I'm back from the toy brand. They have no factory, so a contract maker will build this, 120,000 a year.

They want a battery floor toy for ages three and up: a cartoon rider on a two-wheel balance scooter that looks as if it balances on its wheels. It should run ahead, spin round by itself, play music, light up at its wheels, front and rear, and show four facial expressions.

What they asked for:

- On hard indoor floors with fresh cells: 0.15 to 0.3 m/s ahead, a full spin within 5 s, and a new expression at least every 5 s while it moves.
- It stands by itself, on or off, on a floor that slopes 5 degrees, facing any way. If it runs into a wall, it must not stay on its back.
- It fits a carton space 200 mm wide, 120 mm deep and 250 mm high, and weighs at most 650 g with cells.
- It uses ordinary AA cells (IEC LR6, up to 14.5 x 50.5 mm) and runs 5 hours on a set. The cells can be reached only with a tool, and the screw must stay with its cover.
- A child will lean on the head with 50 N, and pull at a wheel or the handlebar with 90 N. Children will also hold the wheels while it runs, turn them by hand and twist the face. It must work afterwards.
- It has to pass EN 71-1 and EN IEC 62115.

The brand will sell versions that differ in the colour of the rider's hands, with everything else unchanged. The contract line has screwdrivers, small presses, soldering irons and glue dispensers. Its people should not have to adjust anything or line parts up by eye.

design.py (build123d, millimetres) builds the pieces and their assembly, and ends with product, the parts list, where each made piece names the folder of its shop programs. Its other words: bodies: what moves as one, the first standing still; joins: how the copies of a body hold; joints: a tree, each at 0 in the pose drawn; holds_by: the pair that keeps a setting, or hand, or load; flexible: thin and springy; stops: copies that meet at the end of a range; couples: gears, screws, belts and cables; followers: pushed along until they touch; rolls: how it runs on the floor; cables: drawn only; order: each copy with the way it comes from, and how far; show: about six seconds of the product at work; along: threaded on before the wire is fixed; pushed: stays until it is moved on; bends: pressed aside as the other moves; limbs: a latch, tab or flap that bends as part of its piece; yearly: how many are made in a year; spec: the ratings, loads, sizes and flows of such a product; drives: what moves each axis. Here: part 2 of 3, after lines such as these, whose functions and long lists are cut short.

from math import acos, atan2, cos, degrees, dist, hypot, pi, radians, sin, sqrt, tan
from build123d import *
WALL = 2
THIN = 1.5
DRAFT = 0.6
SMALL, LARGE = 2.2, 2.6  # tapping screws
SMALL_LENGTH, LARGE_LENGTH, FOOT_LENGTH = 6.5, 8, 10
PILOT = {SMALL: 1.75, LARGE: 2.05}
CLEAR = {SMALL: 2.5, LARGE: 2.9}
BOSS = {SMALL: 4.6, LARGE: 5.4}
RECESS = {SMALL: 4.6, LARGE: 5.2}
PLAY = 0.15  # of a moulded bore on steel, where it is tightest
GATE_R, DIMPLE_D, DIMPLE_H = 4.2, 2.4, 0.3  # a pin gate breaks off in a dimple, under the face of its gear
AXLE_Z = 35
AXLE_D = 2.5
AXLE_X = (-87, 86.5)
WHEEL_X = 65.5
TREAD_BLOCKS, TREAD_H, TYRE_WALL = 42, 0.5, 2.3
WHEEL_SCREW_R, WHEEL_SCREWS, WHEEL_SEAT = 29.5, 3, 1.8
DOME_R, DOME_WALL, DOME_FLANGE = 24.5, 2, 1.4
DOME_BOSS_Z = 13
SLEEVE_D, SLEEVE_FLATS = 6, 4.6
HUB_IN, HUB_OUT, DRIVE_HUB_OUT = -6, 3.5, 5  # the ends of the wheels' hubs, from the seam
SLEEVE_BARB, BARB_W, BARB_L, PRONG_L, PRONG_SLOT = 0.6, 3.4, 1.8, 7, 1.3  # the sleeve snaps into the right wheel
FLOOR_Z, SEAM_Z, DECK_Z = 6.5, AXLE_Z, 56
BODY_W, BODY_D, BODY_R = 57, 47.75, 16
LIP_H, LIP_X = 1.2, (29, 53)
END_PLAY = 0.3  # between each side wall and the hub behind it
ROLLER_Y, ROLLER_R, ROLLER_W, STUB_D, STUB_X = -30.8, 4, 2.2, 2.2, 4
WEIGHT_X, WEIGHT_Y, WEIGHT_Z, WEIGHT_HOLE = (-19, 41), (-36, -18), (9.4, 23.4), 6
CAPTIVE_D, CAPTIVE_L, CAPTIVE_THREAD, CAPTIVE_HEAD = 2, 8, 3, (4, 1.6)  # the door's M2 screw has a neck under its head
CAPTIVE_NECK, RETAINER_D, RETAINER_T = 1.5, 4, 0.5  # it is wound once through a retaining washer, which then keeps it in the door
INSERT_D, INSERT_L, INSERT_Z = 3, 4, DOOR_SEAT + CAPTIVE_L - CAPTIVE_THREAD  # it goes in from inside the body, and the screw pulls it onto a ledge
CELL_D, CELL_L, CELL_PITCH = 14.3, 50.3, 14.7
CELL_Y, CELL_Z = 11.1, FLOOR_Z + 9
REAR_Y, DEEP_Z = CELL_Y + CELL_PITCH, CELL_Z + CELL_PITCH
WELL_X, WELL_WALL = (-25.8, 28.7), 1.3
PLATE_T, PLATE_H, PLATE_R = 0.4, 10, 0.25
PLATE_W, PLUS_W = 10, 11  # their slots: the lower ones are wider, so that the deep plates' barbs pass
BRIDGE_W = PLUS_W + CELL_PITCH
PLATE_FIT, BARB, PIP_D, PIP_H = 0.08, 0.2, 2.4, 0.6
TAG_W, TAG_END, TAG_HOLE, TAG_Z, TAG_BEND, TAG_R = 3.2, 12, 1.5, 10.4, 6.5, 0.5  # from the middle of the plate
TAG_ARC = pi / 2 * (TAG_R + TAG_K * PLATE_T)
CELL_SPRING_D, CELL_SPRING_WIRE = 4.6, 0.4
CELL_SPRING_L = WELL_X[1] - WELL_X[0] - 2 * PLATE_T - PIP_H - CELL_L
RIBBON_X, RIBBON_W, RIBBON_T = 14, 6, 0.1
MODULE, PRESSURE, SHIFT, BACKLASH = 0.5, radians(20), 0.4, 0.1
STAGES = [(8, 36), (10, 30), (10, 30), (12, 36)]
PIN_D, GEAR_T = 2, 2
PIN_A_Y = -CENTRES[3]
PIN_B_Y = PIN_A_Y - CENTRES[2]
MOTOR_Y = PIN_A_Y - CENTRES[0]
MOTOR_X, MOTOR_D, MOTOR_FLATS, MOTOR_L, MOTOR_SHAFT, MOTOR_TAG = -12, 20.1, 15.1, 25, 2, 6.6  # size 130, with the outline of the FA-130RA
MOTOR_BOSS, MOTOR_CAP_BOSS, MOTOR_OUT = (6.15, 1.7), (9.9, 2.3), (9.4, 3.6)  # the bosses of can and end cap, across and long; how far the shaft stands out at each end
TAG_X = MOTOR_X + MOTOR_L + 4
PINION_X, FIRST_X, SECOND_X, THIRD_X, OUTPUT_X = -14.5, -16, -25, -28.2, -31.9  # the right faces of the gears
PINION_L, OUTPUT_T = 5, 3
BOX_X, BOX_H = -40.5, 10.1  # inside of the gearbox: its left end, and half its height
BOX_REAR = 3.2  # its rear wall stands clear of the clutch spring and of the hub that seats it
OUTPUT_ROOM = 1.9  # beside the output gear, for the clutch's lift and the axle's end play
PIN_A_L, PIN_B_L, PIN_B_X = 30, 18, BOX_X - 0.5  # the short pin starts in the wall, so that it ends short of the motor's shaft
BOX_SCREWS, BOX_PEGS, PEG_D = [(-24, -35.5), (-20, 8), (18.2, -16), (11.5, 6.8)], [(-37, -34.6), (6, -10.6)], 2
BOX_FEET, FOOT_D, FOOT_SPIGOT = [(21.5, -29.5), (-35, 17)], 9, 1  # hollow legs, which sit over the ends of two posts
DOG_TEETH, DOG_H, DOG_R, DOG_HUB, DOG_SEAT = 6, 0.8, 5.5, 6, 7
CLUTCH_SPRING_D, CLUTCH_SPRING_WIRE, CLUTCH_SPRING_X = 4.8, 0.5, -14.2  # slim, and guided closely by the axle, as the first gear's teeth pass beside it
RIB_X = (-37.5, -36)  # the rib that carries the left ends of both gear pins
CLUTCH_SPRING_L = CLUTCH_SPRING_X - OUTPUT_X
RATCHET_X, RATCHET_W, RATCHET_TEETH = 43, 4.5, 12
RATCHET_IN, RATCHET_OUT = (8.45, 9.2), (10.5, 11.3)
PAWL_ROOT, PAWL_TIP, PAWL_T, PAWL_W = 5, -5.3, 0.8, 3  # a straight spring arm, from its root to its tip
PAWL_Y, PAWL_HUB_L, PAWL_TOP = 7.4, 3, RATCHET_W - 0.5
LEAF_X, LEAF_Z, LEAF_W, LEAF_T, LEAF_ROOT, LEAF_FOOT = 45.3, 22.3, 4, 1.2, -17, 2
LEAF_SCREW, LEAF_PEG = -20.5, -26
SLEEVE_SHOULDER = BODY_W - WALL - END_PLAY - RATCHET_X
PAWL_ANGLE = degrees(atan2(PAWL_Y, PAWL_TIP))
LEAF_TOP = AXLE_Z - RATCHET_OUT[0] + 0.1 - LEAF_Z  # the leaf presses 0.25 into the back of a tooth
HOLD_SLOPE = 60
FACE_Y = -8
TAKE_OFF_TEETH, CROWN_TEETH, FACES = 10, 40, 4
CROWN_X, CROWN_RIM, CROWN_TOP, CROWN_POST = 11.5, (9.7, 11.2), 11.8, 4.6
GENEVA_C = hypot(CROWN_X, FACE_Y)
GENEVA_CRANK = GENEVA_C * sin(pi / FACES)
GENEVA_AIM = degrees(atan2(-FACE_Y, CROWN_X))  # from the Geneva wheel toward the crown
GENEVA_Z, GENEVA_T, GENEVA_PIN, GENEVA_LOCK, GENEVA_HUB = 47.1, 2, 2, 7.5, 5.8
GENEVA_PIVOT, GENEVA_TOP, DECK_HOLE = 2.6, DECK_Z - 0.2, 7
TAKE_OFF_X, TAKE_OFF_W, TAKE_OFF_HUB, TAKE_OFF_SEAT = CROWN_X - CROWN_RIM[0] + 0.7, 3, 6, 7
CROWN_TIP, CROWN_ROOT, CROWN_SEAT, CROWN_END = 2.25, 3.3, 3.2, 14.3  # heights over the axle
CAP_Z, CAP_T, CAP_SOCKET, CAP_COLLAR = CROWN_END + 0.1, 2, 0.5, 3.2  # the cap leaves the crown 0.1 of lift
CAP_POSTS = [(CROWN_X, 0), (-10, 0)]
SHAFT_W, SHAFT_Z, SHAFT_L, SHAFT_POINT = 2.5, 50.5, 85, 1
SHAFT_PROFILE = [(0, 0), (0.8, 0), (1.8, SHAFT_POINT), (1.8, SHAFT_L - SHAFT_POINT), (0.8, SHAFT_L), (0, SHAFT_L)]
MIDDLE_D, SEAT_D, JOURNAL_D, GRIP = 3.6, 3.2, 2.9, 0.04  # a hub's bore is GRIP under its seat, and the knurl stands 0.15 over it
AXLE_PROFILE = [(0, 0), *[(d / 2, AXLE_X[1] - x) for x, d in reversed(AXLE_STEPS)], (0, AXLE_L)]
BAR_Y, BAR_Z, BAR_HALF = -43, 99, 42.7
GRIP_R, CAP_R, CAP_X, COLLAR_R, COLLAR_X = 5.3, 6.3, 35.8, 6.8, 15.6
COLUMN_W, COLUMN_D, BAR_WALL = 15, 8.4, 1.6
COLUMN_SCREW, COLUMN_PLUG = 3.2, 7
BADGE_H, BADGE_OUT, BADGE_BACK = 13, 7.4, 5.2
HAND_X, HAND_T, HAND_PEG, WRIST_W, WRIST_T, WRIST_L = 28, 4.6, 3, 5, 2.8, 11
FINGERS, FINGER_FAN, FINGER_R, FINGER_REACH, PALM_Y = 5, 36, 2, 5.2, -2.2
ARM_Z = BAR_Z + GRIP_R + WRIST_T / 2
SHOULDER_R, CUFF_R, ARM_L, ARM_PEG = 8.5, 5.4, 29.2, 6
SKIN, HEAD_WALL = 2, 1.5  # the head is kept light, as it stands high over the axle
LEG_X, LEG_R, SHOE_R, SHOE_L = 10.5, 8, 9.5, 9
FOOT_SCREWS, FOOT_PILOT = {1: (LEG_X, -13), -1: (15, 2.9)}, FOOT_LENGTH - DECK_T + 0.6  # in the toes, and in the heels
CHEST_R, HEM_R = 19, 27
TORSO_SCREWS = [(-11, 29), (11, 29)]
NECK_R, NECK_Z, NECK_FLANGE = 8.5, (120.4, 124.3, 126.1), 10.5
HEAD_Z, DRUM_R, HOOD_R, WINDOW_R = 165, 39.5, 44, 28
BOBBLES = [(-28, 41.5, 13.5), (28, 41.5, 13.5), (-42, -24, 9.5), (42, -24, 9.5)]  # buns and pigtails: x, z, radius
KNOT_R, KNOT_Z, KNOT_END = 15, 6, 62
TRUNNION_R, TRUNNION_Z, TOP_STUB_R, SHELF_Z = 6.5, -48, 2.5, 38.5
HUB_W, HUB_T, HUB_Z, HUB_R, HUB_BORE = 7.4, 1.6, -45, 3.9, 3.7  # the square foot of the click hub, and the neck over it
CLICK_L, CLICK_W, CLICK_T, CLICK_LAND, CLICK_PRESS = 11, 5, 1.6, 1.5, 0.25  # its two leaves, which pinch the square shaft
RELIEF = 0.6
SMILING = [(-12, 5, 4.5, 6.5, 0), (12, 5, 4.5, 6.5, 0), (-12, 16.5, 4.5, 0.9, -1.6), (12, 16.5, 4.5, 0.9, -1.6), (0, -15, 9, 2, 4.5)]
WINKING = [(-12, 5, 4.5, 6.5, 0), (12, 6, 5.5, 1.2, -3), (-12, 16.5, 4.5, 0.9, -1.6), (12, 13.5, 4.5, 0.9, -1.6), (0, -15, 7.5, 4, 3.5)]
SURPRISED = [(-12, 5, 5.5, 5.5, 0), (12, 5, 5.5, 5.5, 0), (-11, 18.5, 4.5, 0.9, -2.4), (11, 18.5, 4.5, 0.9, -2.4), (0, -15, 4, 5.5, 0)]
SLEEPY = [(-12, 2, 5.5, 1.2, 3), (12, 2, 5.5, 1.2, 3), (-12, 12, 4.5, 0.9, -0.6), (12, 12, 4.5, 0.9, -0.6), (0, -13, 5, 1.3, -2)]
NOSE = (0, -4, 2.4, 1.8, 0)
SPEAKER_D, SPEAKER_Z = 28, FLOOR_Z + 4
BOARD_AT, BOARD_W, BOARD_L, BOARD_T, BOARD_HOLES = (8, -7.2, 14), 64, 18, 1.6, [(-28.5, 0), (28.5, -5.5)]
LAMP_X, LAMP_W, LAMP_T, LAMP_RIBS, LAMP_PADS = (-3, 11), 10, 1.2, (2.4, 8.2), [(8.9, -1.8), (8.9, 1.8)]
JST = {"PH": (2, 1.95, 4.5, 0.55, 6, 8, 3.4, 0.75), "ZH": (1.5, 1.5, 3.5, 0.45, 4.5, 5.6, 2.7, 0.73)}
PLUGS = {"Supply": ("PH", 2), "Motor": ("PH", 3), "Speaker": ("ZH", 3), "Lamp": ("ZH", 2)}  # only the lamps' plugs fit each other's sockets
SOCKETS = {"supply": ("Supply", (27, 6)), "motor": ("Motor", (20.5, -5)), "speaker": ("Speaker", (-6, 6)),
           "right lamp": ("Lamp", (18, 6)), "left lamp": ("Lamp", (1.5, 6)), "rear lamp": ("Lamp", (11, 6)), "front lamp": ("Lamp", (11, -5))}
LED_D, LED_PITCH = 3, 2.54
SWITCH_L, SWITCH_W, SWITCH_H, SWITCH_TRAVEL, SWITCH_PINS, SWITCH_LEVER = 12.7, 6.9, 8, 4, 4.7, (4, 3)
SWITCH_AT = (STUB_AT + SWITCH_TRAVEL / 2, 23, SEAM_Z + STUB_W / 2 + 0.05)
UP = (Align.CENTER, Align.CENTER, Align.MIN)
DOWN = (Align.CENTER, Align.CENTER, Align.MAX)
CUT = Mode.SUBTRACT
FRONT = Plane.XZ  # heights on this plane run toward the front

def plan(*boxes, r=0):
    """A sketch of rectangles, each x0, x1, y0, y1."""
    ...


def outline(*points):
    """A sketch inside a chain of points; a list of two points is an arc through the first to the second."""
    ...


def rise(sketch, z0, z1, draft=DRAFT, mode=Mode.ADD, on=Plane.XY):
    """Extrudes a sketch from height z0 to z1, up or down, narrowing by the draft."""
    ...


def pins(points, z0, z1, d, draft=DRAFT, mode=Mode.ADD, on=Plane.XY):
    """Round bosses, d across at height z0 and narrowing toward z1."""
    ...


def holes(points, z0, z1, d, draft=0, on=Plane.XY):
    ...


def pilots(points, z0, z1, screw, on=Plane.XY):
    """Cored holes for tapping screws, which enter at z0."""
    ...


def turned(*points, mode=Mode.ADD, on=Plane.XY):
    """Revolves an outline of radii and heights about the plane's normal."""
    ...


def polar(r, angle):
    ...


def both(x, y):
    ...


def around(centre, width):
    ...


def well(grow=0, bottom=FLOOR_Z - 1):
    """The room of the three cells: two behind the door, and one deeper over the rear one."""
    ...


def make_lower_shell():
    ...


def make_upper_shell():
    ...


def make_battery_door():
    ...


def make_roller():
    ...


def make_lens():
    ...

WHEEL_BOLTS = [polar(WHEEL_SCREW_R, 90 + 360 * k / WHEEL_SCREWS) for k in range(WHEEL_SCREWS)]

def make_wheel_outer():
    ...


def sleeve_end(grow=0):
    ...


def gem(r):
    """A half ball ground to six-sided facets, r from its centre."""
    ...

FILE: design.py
def make_dome():
    socket = -AXLE_X[0] - WHEEL_X
    with BuildPart() as dome:
        add(gem(DOME_R - 0.2))
        split(bisect_by=Plane.XY)
        pins([(0, 0)], 0, DOME_FLANGE, 2 * WHEEL_SCREW_R, 0)
        holes(WHEEL_BOLTS, 0, DOME_FLANGE, BOSS[SMALL])
        add(gem(DOME_R - 0.2 - DOME_WALL), mode=CUT)
        with BuildPart():  # the ribbed boss steadies the axle's end, and carries no torque
            pins([(0, 0)], DOME_R, DOME_BOSS_Z, 5.8, 1)
            rise(plan((-7, 7, -0.7, 0.7), (-0.7, 0.7, -7, 7)), DOME_R, DOME_BOSS_Z + 0.5)
            Sphere(DOME_R - 1, mode=Mode.INTERSECT)
        turned((0, DOME_BOSS_Z), (AXLE_D / 2 + 0.7, DOME_BOSS_Z), (AXLE_D / 2 + 0.17, DOME_BOSS_Z + 0.7), (AXLE_D / 2 + 0.09, socket), (0, socket), mode=CUT)
    return dome.part


# ---- Handlebar and rider: halves part at y = 0, the arms' at z = 0; way is 1 for the front or upper half, -1 for the rear or lower one ----

def keep_half(way):
    split(bisect_by=FRONT, keep=Keep.TOP if way > 0 else Keep.BOTTOM)


def screw_bosses(points, depth, way):
    """Bosses in the front half, or the deep recesses' tubes in the rear one."""
    pins(points, way * depth, 0, (BOSS[LARGE] if way > 0 else 8) + depth * 0.02, on=FRONT)


def screw_holes(points, depth, way):
    """Pilots in the front half, whose spigots enter the rear one."""
    if way > 0:
        pins(points, 0, -0.8, BOSS[LARGE] - 0.6, 0, on=FRONT)
        pilots(points, -0.8, depth, LARGE, FRONT)
    else:
        holes(points, -depth, -2.2, RECESS[LARGE] + depth * 0.02, DRAFT, FRONT)
        holes(points, 0, -0.8, BOSS[LARGE] - 0.4, on=FRONT)
        holes(points, 0, -3, CLEAR[LARGE], on=FRONT)


def bar_body(inset=0):
    """Column and cross bar, from the deck up."""
    top = BAR_Z - DECK_Z
    grip, collar = GRIP_R - inset, COLLAR_R - inset
    with BuildPart() as part:
        if inset:
            profile = [(0, 0), (collar, 0), (collar, COLLAR_X - 2.5), (grip, COLLAR_X - 1), (grip, BAR_HALF - inset - 1), (grip - 1, BAR_HALF - inset), (0, BAR_HALF - inset)]
        else:
            profile = [(0, 0), (collar, 0), (collar, COLLAR_X - 1), [(collar - 0.3, COLLAR_X - 0.3), (collar - 1, COLLAR_X)], (grip, COLLAR_X + 0.1), (grip, CAP_X), (CAP_R, CAP_X + 0.6),
                       (CAP_R, BAR_HALF - 2.4), [(CAP_R - 0.9, BAR_HALF - 1.2), (CAP_R - 3.6, BAR_HALF)], (0, BAR_HALF)]
        turned(*profile, on=Plane((0, 0, top), (0, 0, 1), (1, 0, 0)))
        mirror(about=Plane.YZ)
        with BuildSketch(Plane.XY.offset(-inset)):
            SlotOverall(COLUMN_W - 2 * inset, COLUMN_D - 2 * inset)
        extrude(amount=top + inset)
        for out, end in ((BADGE_OUT - inset, 0), (inset - BADGE_BACK, -1)):
            with BuildPart() as badge:
                rise(plan((*around(0, COLUMN_W + 0.8 - 2 * inset), *around(top - 2, BADGE_H - 2 * inset)), r=2.5 - inset), 0, out, 2, on=FRONT)
                fillet(badge.edges().group_by(Axis.Y)[end], 1.2 - inset * 0.5)
    return part.part


def handlebar(way):
    top = BAR_Z - DECK_Z
    pegs = [*both(BAR_HALF - 6.5, top), (0, top - 16)]
    with BuildPart() as half:
        add(bar_body())
        add(bar_body(BAR_WALL), mode=CUT)
        keep_half(way)
        for x, z in pegs:
            pins([(x, z)], way * (GRIP_R - 1 if x else COLUMN_D / 2 - 1), 0, 4, on=FRONT)
        pins(pegs, 0, 2, 1.8, 0, on=FRONT) if way < 0 else holes(pegs, 0, 2.4, 1.9, on=FRONT)
        holes(both(HAND_X, 0), top, top + GRIP_R + 1, HAND_PEG + 0.1)
        if way < 0:  # the plug that fills the column's foot and is screwed to the deck
            with BuildPart():
                with BuildSketch():
                    SlotOverall(COLUMN_W - BAR_WALL, COLUMN_D - BAR_WALL)
                    split(bisect_by=FRONT, keep=Keep.BOTTOM)
                    SlotOverall(COLUMN_W - 2 * BAR_WALL - 0.2, COLUMN_D - 2 * BAR_WALL - 0.2)
                extrude(amount=COLUMN_PLUG)
                rise(plan((-COLUMN_W, COLUMN_W, -1, COLUMN_PLUG)), -COLUMN_D / 2, COLUMN_D / 2, mode=Mode.INTERSECT, on=FRONT)
            holes(both(COLUMN_SCREW, 0), 0, COLUMN_PLUG, PILOT[LARGE])
    return half.part


def make_handlebar_front():
    return handlebar(1)


def make_handlebar_rear():
    return handlebar(-1)


def hand_outline(inset=0):
    with BuildSketch() as sketch:
        with Locations((0, PALM_Y)):
            Circle(FINGER_REACH + 0.4 - inset)
            with PolarLocations(FINGER_REACH, FINGERS, -90 - FINGER_FAN * (FINGERS - 1) / 2, FINGER_FAN * FINGERS):
                Circle(FINGER_R - inset)
        with Locations((0, 0.2)):
            Circle(5.2 - inset)
    return sketch.sketch


def make_hand():
    """A scalloped hand; its underside lies on the grip, over the origin."""
    with BuildPart() as hand:
        rise(hand_outline(), 0, HAND_T, 3)
        with Locations((0, PALM_Y, HAND_T - 14)):
            Sphere(14, mode=Mode.INTERSECT)
        rise(hand_outline(1.1), 0, 1.2, 0, CUT)
        pins([(0, 0)], 1.2, -2.5, HAND_PEG, 0)
        rise(plan((*around(0, WRIST_W), 4.2, WRIST_L)), 0, WRIST_T, 0)
    return hand.part


def arm_half(way):
    """Half an arm, the shoulder at the origin; its flanged peg points to -x."""
    along, inward = Plane.XZ, Plane((0, 0, 0), (0, 0, 1), (-1, 0, 0))
    wall = HAND_X - CHEST_R + SKIN + 0.7
    with BuildPart() as half:
        for inset, mode in ((0, Mode.ADD), (WALL, CUT)):
            r, cuff, end = SHOULDER_R - inset, CUFF_R - inset, ARM_L - 1.4 * inset
            turned((0, -r), [polar(r, -20), polar(r, 42)], (cuff + 0.6, 9), (cuff - 0.4, ARM_L - 6), (cuff, ARM_L - 5), (cuff, end - 1), (cuff - 1, end), (0, end), mode=mode, on=along)
            if not inset:
                turned((0, 5), (ARM_PEG / 2, 5), (ARM_PEG / 2, wall), (4.5, wall), (4.5, wall + THIN), (0, wall + THIN + 0.1), on=inward)
        split(bisect_by=Plane.XY, keep=Keep.TOP if way > 0 else Keep.BOTTOM)
        rise(plan((*around(0, WRIST_W + 0.1), -ARM_L - 1, -ARM_L + 5.4)), 0, way * WRIST_T / 2, 0, CUT)
        pins([(0, 0)], way * (SHOULDER_R - 1), 0, 4.2)
        pins([(0, 8 - ARM_L)], way * (CUFF_R - 1.2), 0, 3.8)
        pins([(0, 0), (0, 8 - ARM_L)], 0, -2, 1.8, 0) if way > 0 else holes([(0, 0), (0, 8 - ARM_L)], 0, -2.4, 1.9)
    return half.part


def make_arm_peg_half():
    return arm_half(1)


def make_arm_socket_half():
    return arm_half(-1)


def torso_body(inset=0):
    """Shoes, legs, dress and neck, from the deck up."""
    groove, flange, top = (z - DECK_Z for z in NECK_Z)
    hem, chest, shoe, low = HEM_R - inset, CHEST_R - inset, SHOE_R - inset, -inset
    neck = [(11.5, groove - 0.25), (NECK_R, groove), (NECK_R, flange), (NECK_FLANGE, flange + 0.15), (NECK_FLANGE, top - 0.3), (TRUNNION_R, top), (0, top)]
    bore = [(10.6, groove - SKIN - 0.3), (TRUNNION_R + 0.2, groove - SKIN), (TRUNNION_R + 0.2, top + 1), (0, top + 1)]
    with BuildPart() as part:
        turned((0, 17 + inset), (hem - 3 + inset * 0.9, 19.5 + inset), [(hem - 0.5, 21 + inset * 0.7), (hem - 0.3, 24 - inset * 0.3)], [(chest + 2.6, 33), (chest, 42)], (chest, 55),
               [(chest - 2.2, 61 - inset * 0.7), (bore if inset else neck)[0]], *(bore if inset else neck)[1:])
        pins(both(LEG_X, 0), low, 23, 2 * (LEG_R - inset), 0)
        with BuildSketch(Plane.XY.offset(low)):
            Ellipse(LEG_X - inset, 5.4 - inset)
        extrude(amount=23 + inset)
        for x in (-LEG_X, LEG_X):
            turned((0, -shoe - 0.2), [polar(shoe + 0.2, -45), (shoe + 0.2, 0)], (shoe, SHOE_L), [(shoe * sqrt(0.5), SHOE_L + shoe * sqrt(0.5)), (0, SHOE_L + shoe)], on=Plane((x, 0, 1), (0, 0, -1), (0, -1, 0)))
        split(bisect_by=Plane.XY.offset(low))
    return part.part


def torso(way):
    feet, r = both(*FOOT_SCREWS[way]), BOSS[LARGE] / 2 - 0.2
    with BuildPart() as half:
        screw_bosses(TORSO_SCREWS, HEM_R, way)
        for x, y in feet:  # bosses for the screws from under the deck
            rise(outline((x - r - 0.1, -way * 20), (x + r + 0.1, -way * 20), (x + r, y), [(x, y + way * r), (x - r, y)]), 0, 11, 0)
        add(torso_body(SKIN / 2), mode=Mode.INTERSECT)
        with BuildPart():
            add(torso_body())
            add(torso_body(SKIN), mode=CUT)
            keep_half(way)
        holes([(0, ARM_Z - DECK_Z)], -CHEST_R - 1, CHEST_R + 1, ARM_PEG + 0.2, on=Plane.YZ)
        screw_holes(TORSO_SCREWS, 14 if way > 0 else HEM_R, way)
        holes(feet, 0, FOOT_PILOT, PILOT[LARGE])
        if way < 0:  # the key that keeps the hood facing ahead
            rise(plan((-1, 1, NECK_R - 1, NECK_R + 1.4)), NECK_Z[0] - DECK_Z, NECK_Z[1] - DECK_Z, 0)
    return half.part


def make_torso_front():
    return torso(1)


def make_torso_rear():
    return torso(-1)


def hood_body(way, inset=0):
    """Ball, buns and pigtails; in front, the ball ends in the face window, and behind in a knot of hair."""
    r = HOOD_R - inset
    lip = sqrt(r**2 - WINDOW_R**2)
    with BuildPart() as part:
        if way < 0:
            front = [[polar(r, 45), (0, r)]]
        elif inset:
            lip = sqrt((DRUM_R + 1.6) ** 2 - WINDOW_R**2) + HEAD_WALL - inset  # the rim stands close to the drum
            front = [[polar(r, 25), (sqrt(r**2 - lip**2), lip)], (WINDOW_R, lip), (WINDOW_R - 0.4, HOOD_R), (0, HOOD_R)]
        else:
            front = [[polar(r, 20), polar(r, 40)], (WINDOW_R + 4.6, lip - 1.2), [(WINDOW_R + 2.2, lip + 0.7), (WINDOW_R - 0.4, lip - 0.45)], (0, lip - 0.45)]
        turned((0, -r), [polar(r, -45), (r, 0)], *front, on=Plane((0, 0, 0), (0, 0, -1), (0, -1, 0)))
        if way < 0:
            knot, crown = KNOT_R - inset, KNOT_END - KNOT_R
            turned((0, 25), (knot + 0.6, 25), (knot, crown), [(knot * sqrt(0.5), crown + knot * sqrt(0.5)), (0, crown + knot)], on=Plane((0, 0, KNOT_Z), (0, 0, 1), (0, 1, 0)))
        for x, z, size in BOBBLES:
            with Locations(Plane((x, 0, z), (-x, 0, -z), (0, 1, 0))):
                Sphere(size - inset)
    return part.part


def hood(way):
    groove, flange = NECK_Z[0] - HEAD_Z, NECK_Z[1] - HEAD_Z
    with BuildPart() as half:
        for x, z, size in BOBBLES:
            screw_bosses([(x, z)], size, way)
        rise(plan((-16, 16, *around(SHELF_Z, 1.8))), way * 24, 0, on=FRONT)  # carries the drum's upper bearing
        add(hood_body(way, HEAD_WALL / 2), mode=Mode.INTERSECT)
        with BuildPart():
            add(hood_body(way))
            add(hood_body(way, HEAD_WALL), mode=CUT)
            turned((0, groove + 0.05), (NECK_R + 3, groove + 0.05), (NECK_R + 7.5, flange - 0.05), polar(HOOD_R - HEAD_WALL / 2, -66), polar(HOOD_R - HEAD_WALL / 2, -55),
                   polar(HOOD_R - HEAD_WALL + 0.05, -55), (NECK_R + 3, flange + 0.6), (0, flange + 0.6))  # the collar, which tapers out into the wall
            keep_half(way)
        holes([(0, 0)], groove, flange + 1, 2 * NECK_R + 0.2)
        holes([(0, 0)], flange - 0.05, flange + 2, 2 * NECK_FLANGE + 0.6)
        holes([(0, 0)], SHELF_Z - 1.2, SHELF_Z + 1.2, 2 * TOP_STUB_R + 0.5)
        for x, z, size in BOBBLES:
            screw_holes([(x, z)], min(size - HEAD_WALL, 10) if way > 0 else size + 1, way)
        if way < 0:
            rise(plan((-1.1, 1.1, 0, NECK_R + 1.6)), groove, flange, 0, CUT)
    return half.part


def make_hood_front():
    return hood(1)


def make_hood_rear():
    return hood(-1)


def features(ovals, turn):
    """Prisms along the mould's pull through bent ovals on the face that looks that far aside."""
    with BuildPart() as part:
        for u0, v0, a, b, bend in ovals:
            flat = [(u0 + a * c, v0 + b * s + bend * c**2) for c, s in (polar(1, 30 * k) for k in range(12))]
            with BuildSketch(FRONT.offset(5)):
                with BuildLine():
                    Spline([(u * cos(radians(turn)) + sqrt(DRUM_R**2 - u**2 - v**2) * sin(radians(turn)), v) for u, v in flat], periodic=True)
                make_face()
            extrude(amount=DRUM_R)
    return part.part


def hub_foot(grow=0):
    """Square, so that it goes into the drum only with its leaves square to the faces."""
    return plan((*around(0, HUB_W + 2 * grow), *around(0, HUB_W + 2 * grow)), r=0.8)


def drum_body(inset=0):
    """The ball with its two trunnions, or the room in it."""
    r, shoulder = DRUM_R - inset, NECK_Z[2] - HEAD_Z + 0.1
    ball = [polar(r, -65), [(r, 0), polar(r, 65)]]
    with BuildPart() as part:
        if inset:
            mouth, throat, neck = TRUNNION_R - 1.4, HUB_BORE / 2 + 1, HUB_R + 0.5  # a funnel leads the shaft in
            turned((0, TRUNNION_Z - 1), (mouth, TRUNNION_Z - 1), (mouth, TRUNNION_Z), (throat, HUB_Z - 0.6), (throat, HUB_Z + HUB_T), (neck, HUB_Z + HUB_T), (neck, shoulder + inset), (8.3, shoulder + inset + 0.1), *ball, (0, 37.1 - inset))
            rise(Rot(0, 0, 45) * hub_foot(0.02), HUB_Z, HUB_Z + HUB_T, 0)
        else:
            turned((0, TRUNNION_Z), (TRUNNION_R - 0.5, TRUNNION_Z), (TRUNNION_R, TRUNNION_Z + 0.5), (TRUNNION_R, shoulder), (NECK_R, shoulder), *ball, (TOP_STUB_R, 37), (TOP_STUB_R, 39.6), (TOP_STUB_R - 0.5, 40.1), (0, 40.1))
    return part.part


def drum_half(left, right, lipped):
    """Two of the four faces, in relief."""
    with BuildPart() as half:
        add(drum_body())
        with BuildPart():
            add([features([*left, NOSE], -45), features([*right, NOSE], 45)])
            Sphere(DRUM_R + RELIEF, rotation=(0, 0, 90), mode=Mode.INTERSECT)
        add(drum_body(HEAD_WALL), mode=CUT)
        keep_half(1)
        with BuildSketch() as lip:
            Circle(DRUM_R - HEAD_WALL / 2 - (0.05 if lipped else 0))
            Circle(DRUM_R - HEAD_WALL - (0 if lipped else 0.5), mode=CUT)
            Rectangle(2 * DRUM_R, 62 if lipped else 62.2, mode=Mode.INTERSECT)
        rise(lip.sketch, 0, -LIP_H, 0, on=FRONT) if lipped else rise(lip.sketch, 0, LIP_H + 0.1, 0, CUT, FRONT)
    return half.part


def make_drum_lip_half():
    return drum_half(SMILING, WINKING, True)


def make_drum_rebate_half():
    return drum_half(SURPRISED, SLEEPY, False)


def click_gap():
    """The room between the two leaves."""
    root, tip, top = HUB_BORE / 2, SHAFT_W / 2 - CLICK_PRESS, HUB_T + CLICK_L
    return outline((-root, HUB_T), (root, HUB_T), (tip, top - CLICK_LAND), (tip, top), (-tip, top), (-tip, top - CLICK_LAND))


def make_friction_hub():
    """A click hub, keyed in the drum. Its leaves pinch two flats of the square shaft: a face that is twisted or held clicks on by a quarter turn at about 12 mN m, and falls back into register."""
    root, tip, top = HUB_BORE / 2, SHAFT_W / 2 - CLICK_PRESS, HUB_T + CLICK_L
    with BuildPart() as hub:
        rise(outline((-root - CLICK_T, HUB_T), (root + CLICK_T, HUB_T), (tip + CLICK_T, top), (-tip - CLICK_T, top)), *around(0, CLICK_W), 0, on=FRONT)
        rise(click_gap(), *around(0, CLICK_W), 0, CUT, FRONT)
        pins([(0, 0)], HUB_T, top, 2 * HUB_R, 2, Mode.INTERSECT)
        rise(plan((-HUB_W, HUB_W, *around(0, CLICK_W))), HUB_T, top, mode=Mode.INTERSECT)
        rise(hub_foot(), 0, HUB_T, 0)
        turned((0, 0), (root + 1.1, 0), (root, 1.1), (root, HUB_T), (0, HUB_T), mode=CUT)
    return hub.part


def make_face_shaft():
    """Square, and pointed at both ends."""
    with BuildPart() as shaft:
        Box(SHAFT_W, SHAFT_W, SHAFT_L, align=UP)
        turned(*SHAFT_PROFILE, mode=Mode.INTERSECT)
    return shaft.part


# ---- Drive: the gears lie along +z, which points to the left in the toy ----

def half_tooth(count, shift, r):
    """Half the angle that an involute tooth takes at radius r."""
    base = MODULE * count / 2 * cos(PRESSURE)
    lean = acos(base / max(r, base))
    return (pi / 2 + 2 * shift * tan(PRESSURE) - BACKLASH / 2 / MODULE) / count + tan(PRESSURE) - PRESSURE - tan(lean) + lean


def gear(count, z0, z1):
    """Involute teeth. A pinion has a tooth on the x axis and a wheel a gap, so that the train meshes as drawn."""
    shift = SHIFT if count < 20 else -SHIFT
    pitch = MODULE * count / 2
    root, tip = pitch - MODULE * (1.2 - shift), pitch + MODULE * min(1 + shift, 1.3)
    start = max(root, pitch * cos(PRESSURE))
    points = []
    for k in range(count):
        at = lambda r, side: polar(r, 360 * (k + (shift < 0) / 2) / count + side * degrees(half_tooth(count, shift, r)))
        mid = (start + tip) / 2
        points += [at(root, -1), at(start, -1), [at(mid, -1), at(tip, -1)], at(tip, 1), [at(mid, 1), at(start, 1)], at(root, 1)]
    rise(outline(*points), z0, z1, 0)


def bore(d, z0, z1, waist=None):
    """A bore with a lead-in at its lower end. A long one has draft each way from its waist, where the core pins meet."""
    heights = [z0 + 0.25, z1] if waist in (None, z1) else [z0 + 0.25, waist, z1]
    wall = [(d / 2 + (0 if waist is None else abs(z - waist) * tan(radians(DRAFT))), z) for z in heights]
    turned((0, z0), (wall[0][0] + 0.25, z0), *wall, (0, z1), mode=CUT)


def dimple():
    holes([(GATE_R, 0)], 0, DIMPLE_H, DIMPLE_D, 30)


def compound(stage, hub, pinion_end, neck=0, tail=0):
    """A wheel with the next stage's pinion, and the hubs that space it on its pin."""
    with BuildPart() as part:
        gear(STAGES[stage][1], 0, GEAR_T)
        gear(STAGES[stage + 1][0], GEAR_T + neck, pinion_end)
        pins([(0, 0)], 0, -hub, 4.4, 0)
        if neck:
            pins([(0, 0)], GEAR_T, GEAR_T + neck, 6.6)
        if tail:
            pins([(0, 0)], pinion_end, tail, 4)
        end = max(pinion_end, tail)
        bore(PIN_D + PLAY, -hub, end, (end - hub) / 2)
        dimple()
    return part.part


def make_motor_pinion():
    with BuildPart() as pinion:
        gear(STAGES[0][0], 0, PINION_L)
        holes([(0, 0)], 0, PINION_L, MOTOR_SHAFT - 0.08)  # on the shaft's knurl
    return pinion.part


def make_first_gear():
    return compound(0, 0.5, FIRST_X - THIRD_X - 0.6, neck=5.5)


def make_second_gear():
    return compound(1, 0.5, SECOND_X - THIRD_X + GEAR_T + 0.6, tail=SECOND_X - RIB_X[1] - 0.2)


def make_third_gear():
    return compound(2, 0.4, THIRD_X - RIB_X[1] - 0.2)


def dog_teeth(play, mode):
    """Face teeth at 30 degrees, which ride over each other at 45 to 60 mN m."""
    root, tip, h = 1 + play, 1 + play - DOG_H * tan(radians(30)), DOG_H + play
    for k in range(DOG_TEETH):
        way = polar(1, 360 * k / DOG_TEETH)
        rise(outline((-root, OUTPUT_T), (-tip, OUTPUT_T - h), (tip, OUTPUT_T - h), (root, OUTPUT_T)), 2.6 - 2 * play, DOG_R - 0.3 + 2 * play, 0, mode, Plane((0, 0, 0), (-way[1], way[0], 0), (*way, 0)))


def make_output_gear():
    with BuildPart() as wheel:
        gear(STAGES[3][1], 0, OUTPUT_T)
        dog_teeth(0.04, CUT)
        bore(MIDDLE_D + PLAY, 0, OUTPUT_T)
        dimple()
    return wheel.part


def make_clutch_dog():
    """Pressed up to the axle's left shoulder. Its long hub is the axle's journal in the gearbox, and bears on the body's wall when the left wheel is pulled."""
    end = OUTPUT_X + BODY_W - WALL - END_PLAY
    with BuildPart() as dog:
        pins([(0, 0)], OUTPUT_T, OUTPUT_T + THIN, 2 * DOG_R, 0)
        pins([(0, 0)], OUTPUT_T, end, DOG_HUB)
        dog_teeth(0, Mode.ADD)
        holes([(0, 0)], OUTPUT_T, OUTPUT_T + DOG_SEAT, SEAT_D - GRIP)
        holes([(0, 0)], end, OUTPUT_T + DOG_SEAT, SEAT_D + 0.3, DRAFT)
    return dog.part


def spring(outer, wire, length):
    with BuildPart() as coil:
        Cylinder(outer / 2, length, align=UP)
        Cylinder(outer / 2 - wire, length, align=UP, mode=CUT)
    return coil.part


def make_clutch_spring():
    return spring(CLUTCH_SPRING_D, CLUTCH_SPRING_WIRE, CLUTCH_SPRING_L)


def make_take_off_pinion():
    """Drives the face. Its long hub is pressed up to the axle's right shoulder; it is the axle's journal in the bulkhead, and the seat of the clutch spring."""
    end = TAKE_OFF_X - CLUTCH_SPRING_X
    with BuildPart() as pinion:
        gear(TAKE_OFF_TEETH, 0, TAKE_OFF_W)
        pins([(0, 0)], TAKE_OFF_W, end, TAKE_OFF_HUB)
        holes([(0, 0)], end, end - TAKE_OFF_SEAT - 0.5, SEAT_D - GRIP)
        holes([(0, 0)], end - TAKE_OFF_SEAT - 0.5, 0, JOURNAL_D + 0.23, DRAFT)
    return pinion.part


def make_pin_crown():
    """A crown gear shaped like a cup, with two opposite Geneva pins and the locking ring on top. The origin lies on the axle."""
    top, hub = GENEVA_Z - AXLE_Z + GENEVA_T, CROWN_POST / 2 + 1.3
    with BuildPart() as crown:
        with BuildPart(mode=Mode.PRIVATE) as tooth:
            for r in CROWN_RIM:
                rolls = r * TAKE_OFF_TEETH / CROWN_TEETH
                slope = tan(acos(MODULE * TAKE_OFF_TEETH / 2 * cos(PRESSURE) / rolls))
                half = pi * r / CROWN_TEETH - rolls * half_tooth(TAKE_OFF_TEETH, SHIFT, rolls) - BACKLASH / 2
                with BuildSketch(Plane.YZ.offset(r)):
                    add(outline(*[(s * min(half + (z - rolls) * slope, pi * r / CROWN_TEETH - 0.06), z) for s, z in ((-1, CROWN_TIP), (1, CROWN_TIP), (1, CROWN_ROOT), (-1, CROWN_ROOT))]))
            loft()
        turned((0, CROWN_SEAT), (hub, CROWN_SEAT), (hub + 0.1, CROWN_TOP - 1.4), (9.5, CROWN_TOP - 1.4), (9.6, CROWN_ROOT), (11.35, CROWN_ROOT), (11.25, CROWN_TOP),
               (hub - 0.1, CROWN_TOP), (hub - 0.15, CROWN_END), (0, CROWN_END))
        with PolarLocations(0, CROWN_TEETH, 180 - GENEVA_AIM):
            add(tooth.part)
        with BuildSketch() as lock:
            Circle(GENEVA_LOCK)
            Circle(GENEVA_LOCK - 1.3, mode=CUT)
            with Locations((0, -GENEVA_C), (0, GENEVA_C)):  # a gap at each pin; as drawn, the ring between them holds a face
                Circle(GENEVA_CRANK + 0.45, mode=CUT)
        rise(lock.sketch, CROWN_TOP, top, 0)
        pins([(0, -GENEVA_CRANK), (0, GENEVA_CRANK)], CROWN_TOP, top, GENEVA_PIN, 0)
        bore(CROWN_POST + 0.1 - 2 * (CROWN_END - CROWN_SEAT) * tan(radians(DRAFT)), CROWN_SEAT, CROWN_END, CROWN_END)
    return crown.part


def make_geneva_wheel():
    """The face shaft is pressed into its hub, with its flats square to the toy while a face is held."""
    top, slot, socket = GENEVA_TOP - GENEVA_Z, GENEVA_PIN + 0.25, SHAFT_W - 0.06
    with BuildPart() as wheel:
        with BuildSketch():
            Circle(hypot(GENEVA_CRANK, slot / 2))
            with PolarLocations(GENEVA_C, FACES):
                Circle(GENEVA_LOCK + 0.22, mode=CUT)
            with PolarLocations(GENEVA_C - GENEVA_CRANK + 4, FACES, 180 / FACES):
                SlotCenterToCenter(8, slot, mode=CUT)
        extrude(amount=GENEVA_T)
        turned((0, 0), (GENEVA_HUB / 2 + 0.05, 0), (GENEVA_HUB / 2 - 0.05, top - 0.5), (GENEVA_HUB / 2 - 0.5, top), (0, top))
        bore(GENEVA_PIVOT + PLAY, 0, GENEVA_T + 0.4)
        dimple()
        rise(Rot(0, 0, -GENEVA_AIM) * plan((*around(0, socket), *around(0, socket))), top, SHAFT_Z - GENEVA_Z, 0, CUT)
    return wheel.part


def gearbox_plan(grow=0):
    """The bays of the gears, of the output gear, and of the motor."""
    front, rear = around(MOTOR_Y, MOTOR_FLATS + 0.3)
    bays = [(BOX_X, MOTOR_X - THIN, front, BOX_REAR), (BOX_X, OUTPUT_X + OUTPUT_ROOM, 0, BOX_H), (MOTOR_X, MOTOR_X + MOTOR_L + 0.3, front, rear)]
    return plan(*[(x0 - grow, x1 + grow, y0 - grow, y1 + grow) for x0, x1, y0, y1 in bays])

def gearbox_seats():
    """The seats of the gear pins, the axle's three bearings, and the holes for the motor's bosses and tags. Each has a lead-in at the parting."""
    with BuildPart() as part:
        for y, x0, x1, d in ((PIN_A_Y, BOX_X, BOX_X + PIN_A_L + 0.4, PIN_D + 0.04), (PIN_B_Y, PIN_B_X, PIN_B_X + PIN_B_L + 0.4, PIN_D + 0.04),
                             (0, BOX_X - 2, BOX_X + 1, DOG_HUB + 0.05), (0, MOTOR_X - 2, CAP_POSTS[1][0] + 3, TAKE_OFF_HUB), (0, CROWN_X - 5, CROWN_X + 5, JOURNAL_D + PLAY),
                             (MOTOR_Y, MOTOR_X - 2, MOTOR_X + 1, MOTOR_BOSS[0] + 0.1), (MOTOR_Y, MOTOR_X + MOTOR_L - 1, MOTOR_X + MOTOR_L + MOTOR_CAP_BOSS[1] + 0.3, MOTOR_CAP_BOSS[0] + 0.1)):
            pins([(y, 0)], x0, x1, d, 0, on=Plane.YZ)
            r = d / 2
            rise(outline((y - r - 0.25, 0), (y - r + 0.2, -0.5), (y + r - 0.2, -0.5), (y + r + 0.25, 0), (y + r - 0.2, 0.5), (y - r + 0.2, 0.5)), x0, x1, 0, on=Plane.YZ)
        for way in (1, -1):
            rise(plan((MOTOR_X + MOTOR_L - 1, MOTOR_X + MOTOR_L + 3, *around(MOTOR_Y, 2.8))), 0, way * (MOTOR_TAG + 0.8), 1)
    return part.part


def gearbox_half(way):
    """What both halves share. They part at the height of the axle, where all shafts lie; the origin is on the axle."""
    front = MOTOR_Y - MOTOR_FLATS / 2 - 1
    rise(gearbox_plan(THIN), 0, way * (BOX_H + THIN))
    rise(plan((MOTOR_X - 1, CROWN_X + 3.9, -14.5, -3.7), (*around(CROWN_X, 7.8), -10, 3.8)), 0, way * THIN, 0)
    rise(plan((MOTOR_X - 1, BOX_X + PIN_A_L + 1.6, -14.5, PIN_A_Y + 2.4)), 0, way * 2.5, 0)
    pins([(CROWN_X, 0)], 0, way * CROWN_SEAT, CROWN_POST + 2.8)
    rise(plan((MOTOR_X - 1, CAP_POSTS[1][0] + 2.7, *around(0, TAKE_OFF_HUB + 2 * THIN))), 0, way * (TAKE_OFF_HUB / 2 + THIN))
    rise(gearbox_plan(), 0, way * BOX_H, mode=CUT)
    rise(plan((RIB_X[0] - 0.1, RIB_X[1] + 0.1, front, -7), (SECOND_X + 0.6, MOTOR_X - MOTOR_OUT[0] - 0.4, front, PIN_B_Y + 3.5),
              (FIRST_X + 0.75, MOTOR_X - 1, *around(PIN_A_Y, 4))), way * (BOX_H + 0.5), 0)
    add(gearbox_seats(), mode=CUT)


def ears(points, way, d):
    """Flat lugs at the parting, each tied to the nearest wall."""
    with BuildPart() as lugs:
        for x, y in points:
            pins([(x, y)], 0, way * THIN, d, 0)
            rise(plan((*around(x, d), y, MOTOR_Y if y < PIN_B_Y else 0) if x <= CROWN_X else (CROWN_X, x, *around(y, d))), 0, way * THIN, 0)
        rise(gearbox_plan(THIN / 2), -2, 2, 0, CUT)
        add(gearbox_seats(), mode=CUT)
    add(lugs.part)


def make_gearbox_base():
    sole = WEIGHT_Z[1] - AXLE_Z
    (fx, fy), (rx, ry) = BOX_FEET
    with BuildPart() as base:
        gearbox_half(-1)
        ears([*BOX_SCREWS, BOX_PEGS[0]], -1, 5)
        pins(BOX_SCREWS, 0, -6, 4.9, 1)
        pilots(BOX_SCREWS, 0, -6, SMALL)
        for x, y in BOX_PEGS:  # they locate the cover
            turned((0, 0), (PEG_D / 2, 0), (PEG_D / 2, THIN - 0.5), (PEG_D / 2 - 0.3, THIN), (0, THIN), on=Plane.XY.shift_origin((x, y, 0)))
        pins(BOX_FEET, 0, sole, FOOT_D)
        rise(plan((MOTOR_X + MOTOR_L + 1, fx, *around(fy, 2.2)), (*around(rx, 2.2), BOX_H + 0.7, ry)), 0, sole)
        rise(plan((MOTOR_X + MOTOR_L + 1, fx, fy - 2.6, fy + 1), (*around(rx, FOOT_D - 2), BOX_H + 0.7, ry)), 0, -THIN, 0)
        holes(BOX_FEET, 0, sole + FOOT_SPIGOT + THIN, FOOT_D - 3, DRAFT)
        holes(BOX_FEET, sole, sole + FOOT_SPIGOT, BOSS[LARGE] + 0.1)
        holes(BOX_FEET, sole, sole + 0.3, BOSS[LARGE] + 0.7, 45)
        holes(BOX_FEET, 0, sole, CLEAR[LARGE])
    return base.part


def make_gearbox_cover():
    """It carries the whole face indexer: the pivots of crown and Geneva wheel, and the posts of the cap over them."""
    seat, top, (px, py) = GENEVA_Z - AXLE_Z, CAP_Z + CAP_SOCKET, CAP_POSTS[1]
    with BuildPart() as cover:
        gearbox_half(1)
        ears([*BOX_SCREWS, BOX_PEGS[0]], 1, 5)
        holes(BOX_SCREWS, 0, THIN, CLEAR[SMALL])
        holes(BOX_PEGS, 0, THIN, PEG_D + 0.05)
        pins(CAP_POSTS, CROWN_SEAT, top, CROWN_POST)
        rise(plan((MOTOR_X - 0.7, px, *around(py, 3.6))), CROWN_SEAT + 1, BOX_H + THIN)
        pilots(CAP_POSTS, top, top - 7, SMALL)
        pins([(0, FACE_Y)], THIN, seat, GENEVA_PIVOT + 1.6)
        turned((0, seat), (GENEVA_PIVOT / 2, seat), (GENEVA_PIVOT / 2, seat + GENEVA_T - 0.1), (GENEVA_PIVOT / 2 - 0.3, seat + GENEVA_T + 0.2), (0, seat + GENEVA_T + 0.2), on=Plane.XY.shift_origin((0, FACE_Y, 0)))
    return cover.part


def make_indexer_cap():
    """Screwed on the cover's two posts, it keeps the crown down in mesh, and is the upper bearing of the Geneva wheel. Its underside is z = 0."""
    with BuildPart() as cap:
        with BuildSketch():
            with Locations(*CAP_POSTS):
                Circle(CROWN_POST / 2 + 1)
            with Locations((0, FACE_Y)):
                Circle(GENEVA_HUB / 2 + 1.7)
            add(outline((CAP_POSTS[1][0], 3.2), (CAP_POSTS[1][0] - 2, -2.4), (-2.8, FACE_Y - 3.4), (2.8, FACE_Y - 3.4), (CROWN_X + 1.9, -2.5), (CROWN_X, 3.2)))
        extrude(amount=CAP_T)
        pins([(0, FACE_Y)], CAP_T, CAP_COLLAR, GENEVA_HUB + 3, 0)
        turned((0, 0), (GENEVA_HUB / 2 + 0.4, 0), (GENEVA_HUB / 2 + 0.1, 0.3), (GENEVA_HUB / 2 + 0.08, CAP_COLLAR), (0, CAP_COLLAR), mode=CUT, on=Plane.XY.shift_origin((0, FACE_Y, 0)))
        holes(CAP_POSTS, 0, CAP_SOCKET, CROWN_POST - 0.15)
        holes(CAP_POSTS, 0, CAP_T, CLEAR[SMALL])
    return cap.part


def make_axle():
    with BuildPart() as axle:
        turned(*AXLE_PROFILE)
    return axle.part


# ---- One-way drive: its parts lie along +z, to the right, and turn anticlockwise when the toy runs ahead ----


def saw_teeth(radii, first, outer):
    """Ratchet teeth with a steep face that starts at the angle first; the outer ones' faces lean, so that they give way."""
    step, points = 360 / RATCHET_TEETH, []
    r0, r1 = radii[::-1] if outer else radii
    lean = degrees((r0 - r1) / tan(radians(HOLD_SLOPE)) / r0) if outer else 0
    for k in range(RATCHET_TEETH):
        a = first + k * step
        points += [polar(r0, a + lean), [polar((r0 + r1) / 2, a + (step + lean) / 2), polar(r1, a + step)]]
    return outline(*points)


def make_ratchet_sleeve():
    """Carries the right wheel. The pawl hub drives its inner teeth, and the leaf pawl holds its outer ones. Its two prongs snap through the wheel's hub, and the axle then keeps them spread."""
    shoulder, socket, catch = SLEEVE_SHOULDER, WHEEL_X + HUB_IN - RATCHET_X, WHEEL_X + HUB_OUT + 0.1 - RATCHET_X
    flat, end = SLEEVE_FLATS / 2 - 0.12, catch + BARB_L
    with BuildPart() as sleeve:
        rise(saw_teeth(RATCHET_OUT, -89, True), 0, RATCHET_W + THIN, 0)
        rise(saw_teeth(RATCHET_IN, PAWL_ANGLE + 5.5, False), 0, RATCHET_W, 0, CUT)
        pins([(0, 0)], RATCHET_W, shoulder, SLEEVE_D + 1.6)
        pins([(0, 0)], shoulder, socket, SLEEVE_D + 0.1)
        rise(sleeve_end(), socket, end)
        with BuildPart():
            for s in (-1, 1):
                rise(outline((s * (flat - 0.2), catch), (s * (flat + SLEEVE_BARB), catch), (s * (flat + SLEEVE_BARB), catch + 0.5), (s * flat, end), (s * (flat - 0.2), end)), *around(0, BARB_W), 0, on=Plane.YZ)
            pins([(0, 0)], catch, end, SLEEVE_D - 0.1, 0, Mode.INTERSECT)
        bore(AXLE_D + PLAY, RATCHET_W, end, socket)
        rise(plan((-SLEEVE_D, SLEEVE_D, *around(0, PRONG_SLOT))), end, catch - PRONG_L, mode=CUT)
    return sleeve.part


def make_pawl_hub():
    top, thrust = PAWL_TOP, RATCHET_W - 0.2
    with BuildPart() as hub:
        pins([(0, 0)], top, -PAWL_HUB_L, 5.8, 1)
        pins([(0, 0)], top, thrust, AXLE_D + 1.5, 0)  # the sleeve bears on this ring, clear of arms and gate
        for turn in (0, 180):
            root, low = PAWL_ROOT + 1.3, PAWL_Y - 2.2
            rise(Rot(0, 0, turn) * outline((2, 0.4), (root + 0.5, low - 0.6), (root, low + 0.2), (PAWL_ROOT, low + 0.5), (PAWL_TIP, PAWL_Y), (PAWL_TIP + 0.45, PAWL_Y - PAWL_T - 0.05),
                                           (PAWL_ROOT - 0.2, low + 0.5 - PAWL_T), (0.8, 2)), top, top - PAWL_W, 0)
        holes([(0, 0)], -PAWL_HUB_L, thrust, AXLE_D - GRIP)
    return hub.part


def make_leaf_pawl():
    """Holds the right wheel while the toy spins, and gives way when that wheel is forced back. Its foot lies on z = 0, and its tip ends under the axle at y = 0."""
    with BuildPart() as leaf:
        rise(plan((*around(0, LEAF_W + 1.4), LEAF_PEG - 2.4, LEAF_ROOT), r=1), 0, LEAF_TOP, 0)
        rise(plan((*around(0, LEAF_W), LEAF_ROOT - 1, 0)), LEAF_TOP, LEAF_TOP - LEAF_T, 0)
        holes([(0, LEAF_SCREW)], 0, LEAF_TOP, CLEAR[SMALL])
        holes([(0, LEAF_PEG)], 0, LEAF_TOP, 1.9)
    return leaf.part


# ---- Electrics ----

def contact_corners(width, tag=0):
    """The blank of a contact plate for a slot of that width: a barb on each edge, and a solder tag on top."""
    x, y = (width + PLATE_FIT) / 2, PLATE_H / 2
    right = [(x - 0.6, -y), (x - 0.6, -3.5), (x + BARB, -3.5), (x, -2), (x, y), *([(TAG_W / 2, y), (TAG_W / 2, tag)] if tag else [])]
    return right + [(-u, v) for u, v in reversed(right)]


def contact(width, pips, tag=0):
    """Its pips reach a cell's plus button past the rails, or centre a spring."""
    with BuildPart() as plate:
        with BuildSketch() as blank:
            add(outline(*contact_corners(width, tag)))
            fillet([v for v in blank.vertices() if abs(v.Y - TAG_BEND) > 0.1], PLATE_R)
        extrude(amount=PLATE_T)
        pins(pips, PLATE_T, PLATE_T + PIP_H, PIP_D + 2 * PIP_H, 45)
        holes(pips, 0, PIP_H, PIP_D + 2 * PIP_H, 45)
    return plate.part


def make_cell_plate():
    with BuildPart() as plate:
        add(contact(PLATE_W, [(0, 0)], TAG_END))
        holes([(0, TAG_Z)], 0, PLATE_T, TAG_HOLE)
    return plate.part


def make_bridge_plate():
    with BuildPart() as plate:
        add(contact(BRIDGE_W, both(CELL_PITCH / 2, 0)))
        holes([(0, 0)], 0, PLATE_T, TAG_HOLE)  # for the die's pilot
    return plate.part


def make_plus_plate():
    """The battery's plus terminal; its tag is bent back through the end wall."""
    flat = TAG_BEND + TAG_ARC - TAG_R
    with BuildPart() as plate:
        add(contact(PLUS_W, [(0, 0)], TAG_BEND))
        revolve(plate.faces().sort_by(Axis.Y)[-1], Axis((0, TAG_BEND, -TAG_R), (-1, 0, 0)), 90)
        rise(plan((*around(0, TAG_W), -TAG_R + 1, flat - TAG_END), r=PLATE_R) & plan((*around(0, TAG_W), -TAG_R, -TAG_END)), -TAG_BEND - TAG_R, -TAG_BEND - TAG_R - PLATE_T, 0, on=FRONT)
        holes([(0, flat - TAG_Z)], 0, -TAG_END, TAG_HOLE, on=FRONT)
    return plate.part


def make_cell_spring():
    return spring(CELL_SPRING_D, CELL_SPRING_WIRE, CELL_SPRING_L)


def pin_row(kind, at=(0, 0)):
    """The pins of a connector, plus or first lead first."""
    series, count = PLUGS[kind]
    return [(at[0] + (k - (count - 1) / 2) * JST[series][0], at[1]) for k in range(count)]


def make_main_board():
    with BuildPart() as board:
        rise(plan((*around(0, BOARD_W), *around(0, BOARD_L))), 0, BOARD_T, 0)
        holes(BOARD_HOLES, 0, BOARD_T, 2.4)
        for kind, at in SOCKETS.values():
            holes(pin_row(kind, at), 0, BOARD_T, JST[PLUGS[kind][0]][-1])
    return board.part


def make_lamp_board():
    with BuildPart() as board:
        rise(plan((*LAMP_X, *around(0, LAMP_W))), 0, LAMP_T, 0)
        holes([(0, -LED_PITCH / 2), (0, LED_PITCH / 2)], 0, LAMP_T, 0.9)
    return board.part


# ---- Bought parts ----

def make_screw(d, length):
    head, high = 0.95 * d, 0.83 * d
    with BuildPart() as screw:
        turned((0, -length), (0.1 * d, -length), (d / 2, 0.8 * d - length), (d / 2, 0), (head, 0), (head, 0.48 * d), [(0.85 * d, 0.69 * d), (0.63 * d, high)], (0, high))
        rise(plan((-0.55 * d, 0.55 * d, -0.25, 0.25), (-0.25, 0.25, -0.55 * d, 0.55 * d)), high, high - 0.45 * d, 0, CUT)
    return screw.part


def make_captive_screw():
    """A pan head screw whose neck is thinner than its thread."""
    r, neck, (head, high), start = CAPTIVE_D / 2, CAPTIVE_NECK / 2, CAPTIVE_HEAD, CAPTIVE_THREAD - CAPTIVE_L
    with BuildPart() as screw:
        turned((0, -CAPTIVE_L), (neck, -CAPTIVE_L), (r, 0.25 - CAPTIVE_L), (r, start), (neck, start), (neck, 0), (head / 2, 0), (head / 2, 0.7), [(head / 2 - 0.25, high - 0.4), (head / 2 - 0.8, high)], (0, high))
        rise(plan((-1.1, 1.1, -0.25, 0.25), (-0.25, 0.25, -1.1, 1.1)), high, high - 0.9, 0, CUT)
    return screw.part


def make_retainer():
    with BuildPart() as washer:
        Cylinder(RETAINER_D / 2, RETAINER_T, align=DOWN)
        Cylinder(CAPTIVE_NECK / 2 + 0.05, RETAINER_T, align=DOWN, mode=CUT)
    return washer.part


def make_insert():
    with BuildPart() as insert:
        Cylinder(INSERT_D / 2, INSERT_L, align=DOWN)
        Cylinder(CAPTIVE_D / 2, INSERT_L, align=DOWN, mode=CUT)
    return insert.part


def connector(kind, inset=0):
    """The outline of a socket; a plug fills it but for its walls, and has a key in the slot of one long wall."""
    series, count = PLUGS[kind]
    pitch, end, width, offset = JST[series][:4]
    box = (*around(0, (count - 1) * pitch + 2 * (end - inset)), *around(-offset, width - 2 * inset))
    return plan(box, *([(*around(0, pitch - 0.4), -offset - width / 2, -offset)] if inset else []))


def make_socket(kind):
    height, mated, pin = JST[PLUGS[kind][0]][4:7]
    with BuildPart() as socket:
        rise(connector(kind), 0, height, 0)
        rise(connector(kind, 0.45), THIN, height, 0, CUT)
        pins(pin_row(kind), 0, -pin, 0.6, 0)
    return socket.part


def make_plug(kind):
    height, mated = JST[PLUGS[kind][0]][4:6]
    with BuildPart() as plug:
        rise(connector(kind, 0.43), THIN, height, 0)
        rise(connector(kind), height, mated, 0)
    return plug.part


def make_gear_pin(length):
    with BuildPart() as pin:
        Cylinder(PIN_D / 2, length, align=UP)
        chamfer(pin.edges().filter_by(GeomType.CIRCLE), 0.2)
    return pin.part


def make_cell():
    r = CELL_D / 2
    with BuildPart() as cell:
        turned((0, 0), (r - 0.4, 0), (r, 0.5), (r, CELL_L - 1.7), (r - 0.4, CELL_L - 1.2), (2.55, CELL_L - 1.2), (2.55, CELL_L), (0, CELL_L))
    return cell.part


def make_ribbon():
    """Glued to the well in front of the deep cell, it passes over that cell and pulls it out."""
    with BuildPart() as ribbon:
        add(well())
        add(well(-RIBBON_T), mode=CUT)
        rise(plan((CELL_Y + 6, REAR_Y, CELL_Z + 9, DECK_Z), (REAR_Y, BODY_D, CELL_Z - 5, DECK_Z)), *around(RIBBON_X, RIBBON_W), 0, Mode.INTERSECT, Plane.YZ)
    return ribbon.part


def make_motor():
    with BuildPart() as motor:
        for shrink, z0, z1 in ((0, 0, 5 - MOTOR_L), (1, 5 - MOTOR_L, -MOTOR_L)):  # can and end cap
            with BuildSketch() as can:
                Circle((MOTOR_D - shrink) / 2)
                Rectangle(MOTOR_D + 1, MOTOR_FLATS - shrink, mode=Mode.INTERSECT)
            rise(can.sketch, z0, z1, 0)
        fillet(motor.faces().sort_by(Axis.Z)[-1].edges(), 0.9)
        pins([(0, 0)], 0, MOTOR_BOSS[1], MOTOR_BOSS[0], 0)
        pins([(0, 0)], -MOTOR_L, -MOTOR_L - MOTOR_CAP_BOSS[1], MOTOR_CAP_BOSS[0], 0)
        holes([(0, 0)], 2, -MOTOR_L - MOTOR_OUT[1], MOTOR_SHAFT + 0.04)
        rise(plan(*[(*around(x, 0.4), -1, 1) for x in (-MOTOR_TAG, MOTOR_TAG)]), -MOTOR_L, MOTOR_X - TAG_X, 0)
    return motor.part


def make_motor_shaft():
    with BuildPart() as shaft:
        pins([(0, 0)], -MOTOR_L - MOTOR_OUT[1], MOTOR_OUT[0], MOTOR_SHAFT, 0)
        chamfer(shaft.edges().group_by(Axis.Z)[-1], 0.2)
    return shaft.part


def make_motor_capacitor():
    """A ceramic disc whose leads lie on the ends of the motor's tags."""
    with BuildPart() as capacitor:
        pins([(0, 0)], 0, 2.2, 4.4, 0)
        fillet(capacitor.edges().filter_by(GeomType.CIRCLE), 0.8)
        rise(plan((-MOTOR_TAG - 0.6, MOTOR_TAG + 0.6, -0.25, 0.25)), 0, 0.5, 0)
    return capacitor.part


def make_speaker():
    """Basket, magnet, gasket and cone; the sound goes to +z."""
    r = SPEAKER_D / 2
    with BuildPart() as speaker:
        turned((0, -0.9), [(2.4, -1.1), (4.8, -1.8)], (r - 2, -0.4), (r - 2, 0), (r, 0), (r, -1.1), (r - 2.3, -1.1), (r - 2.6, -3.1), (6.75, -3.1), (6.75, -4.6), (6.3, -5), (0, -5))
        rise(plan((-2.6, 2.6, -10.7, -7.1)), -3.1, -3.8, 0)  # solder pads
    return speaker.part


def make_switch():
    with BuildPart() as body:
        Box(SWITCH_L, SWITCH_W, SWITCH_H, align=UP)
        rise(plan((*around(0, SWITCH_LEVER[0] + SWITCH_TRAVEL + 0.2), *around(0, SWITCH_LEVER[1] + 0.2))), SWITCH_H, SWITCH_H - 1, 0, CUT)
        rise(plan(*[(*around(k * SWITCH_PINS, 1.2), -0.2, 0.2) for k in (-1, 0, 1)]), 0, -3.2, 0)
    return body.part


def make_switch_lever():
    with BuildPart() as lever:
        rise(plan((*around(-SWITCH_TRAVEL / 2, SWITCH_LEVER[0]), *around(0, SWITCH_LEVER[1]))), SWITCH_H - 0.95, SWITCH_H + 4, 0)
    return lever.part


def make_led():
    r = LED_D / 2
    with BuildPart() as led:
        turned((0, 0), (r + 0.4, 0), (r + 0.4, 1), (r, 1), (r, 3.6), [(r * sqrt(0.5), 3.6 + r * sqrt(0.5)), (0, 3.6 + r)])
        rise(plan(*[(-0.25, 0.25, *around(s * LED_PITCH / 2, 0.5)) for s in (-1, 1)]), 0, -LAMP_T - 1, 0)
    return led.part


# ---- Places ----

def leftward(x, y=0):
    return Plane((x, y, AXLE_Z), (0, 1, 0), (-1, 0, 0)).location


def rightward(x):
    return Plane((x, 0, AXLE_Z), (0, 1, 0), (1, 0, 0)).location


def from_below(x, y, z):
    return Location((x, y, z), (180, 0, 0))


def from_behind(x, z):
    return Location((x, FACE_Y + 2.2, z), (-90, 0, 0))


def on_end(end, y, z, off=0):
    """On an end wall of the battery well, facing the cells."""
    way = 1 - 2 * end
    return Plane((WELL_X[end] + way * off, y, z), (0, way, 0), (way, 0, 0)).location


WHEELS = [Rot(0, 0, 180) * rightward(WHEEL_X) * Rot(0, 0, -180 / TREAD_BLOCKS), rightward(WHEEL_X)]
MINUS_ENDS = [(0, REAR_Y, DEEP_Z), (0, REAR_Y, CELL_Z), (1, CELL_Y, CELL_Z)]
ARMS = [Location((-HAND_X, FACE_Y, ARM_Z), (0, 180, 0)), Location((HAND_X, FACE_Y, ARM_Z))]
MOTOR = Plane((MOTOR_X, MOTOR_Y, AXLE_Z), (0, 0, 1), (-1, 0, 0)).location
SWITCH = Plane(SWITCH_AT, (1, 0, 0), (0, 1, 0)).location
SOCKET_AT = {name: (BOARD_AT[0] + x, BOARD_AT[1] + y, BOARD_AT[2] + BOARD_T) for name, (kind, (x, y)) in SOCKETS.items()}
LAMP_SOCKETS = [Location(SOCKET_AT[name]) for name, (kind, at) in SOCKETS.items() if kind == "Lamp"]

if __name__ == "__main__":
    small, large, lens, dome = make_screw(SMALL, SMALL_LENGTH), make_screw(LARGE, LARGE_LENGTH), make_lens(), make_dome()
    outer, hand, peg_half, socket_half = make_wheel_outer(), make_hand(), make_arm_peg_half(), make_arm_socket_half()
    cell, cell_spring, cell_plate, lamp_board, led = make_cell(), make_cell_spring(), make_cell_plate(), make_lamp_board(), make_led()
    foot_screw, lamp_socket, lamp_plug = make_screw(LARGE, FOOT_LENGTH), make_socket("Lamp"), make_plug("Lamp")
    assembly = Compound(children=[
        Location() * make_lower_shell(),  # Lower shell-1
        Location() * make_upper_shell(),  # Upper shell-1
        Location() * make_battery_door(),  # Battery door-1
        *[Location((0, 0, 0), (0, 0, turn)) * lens for turn in (0, 180)],  # Lens
        Location((0, ROLLER_Y, ROLLER_R), (0, 90, 0)) * make_roller(),  # Roller-1
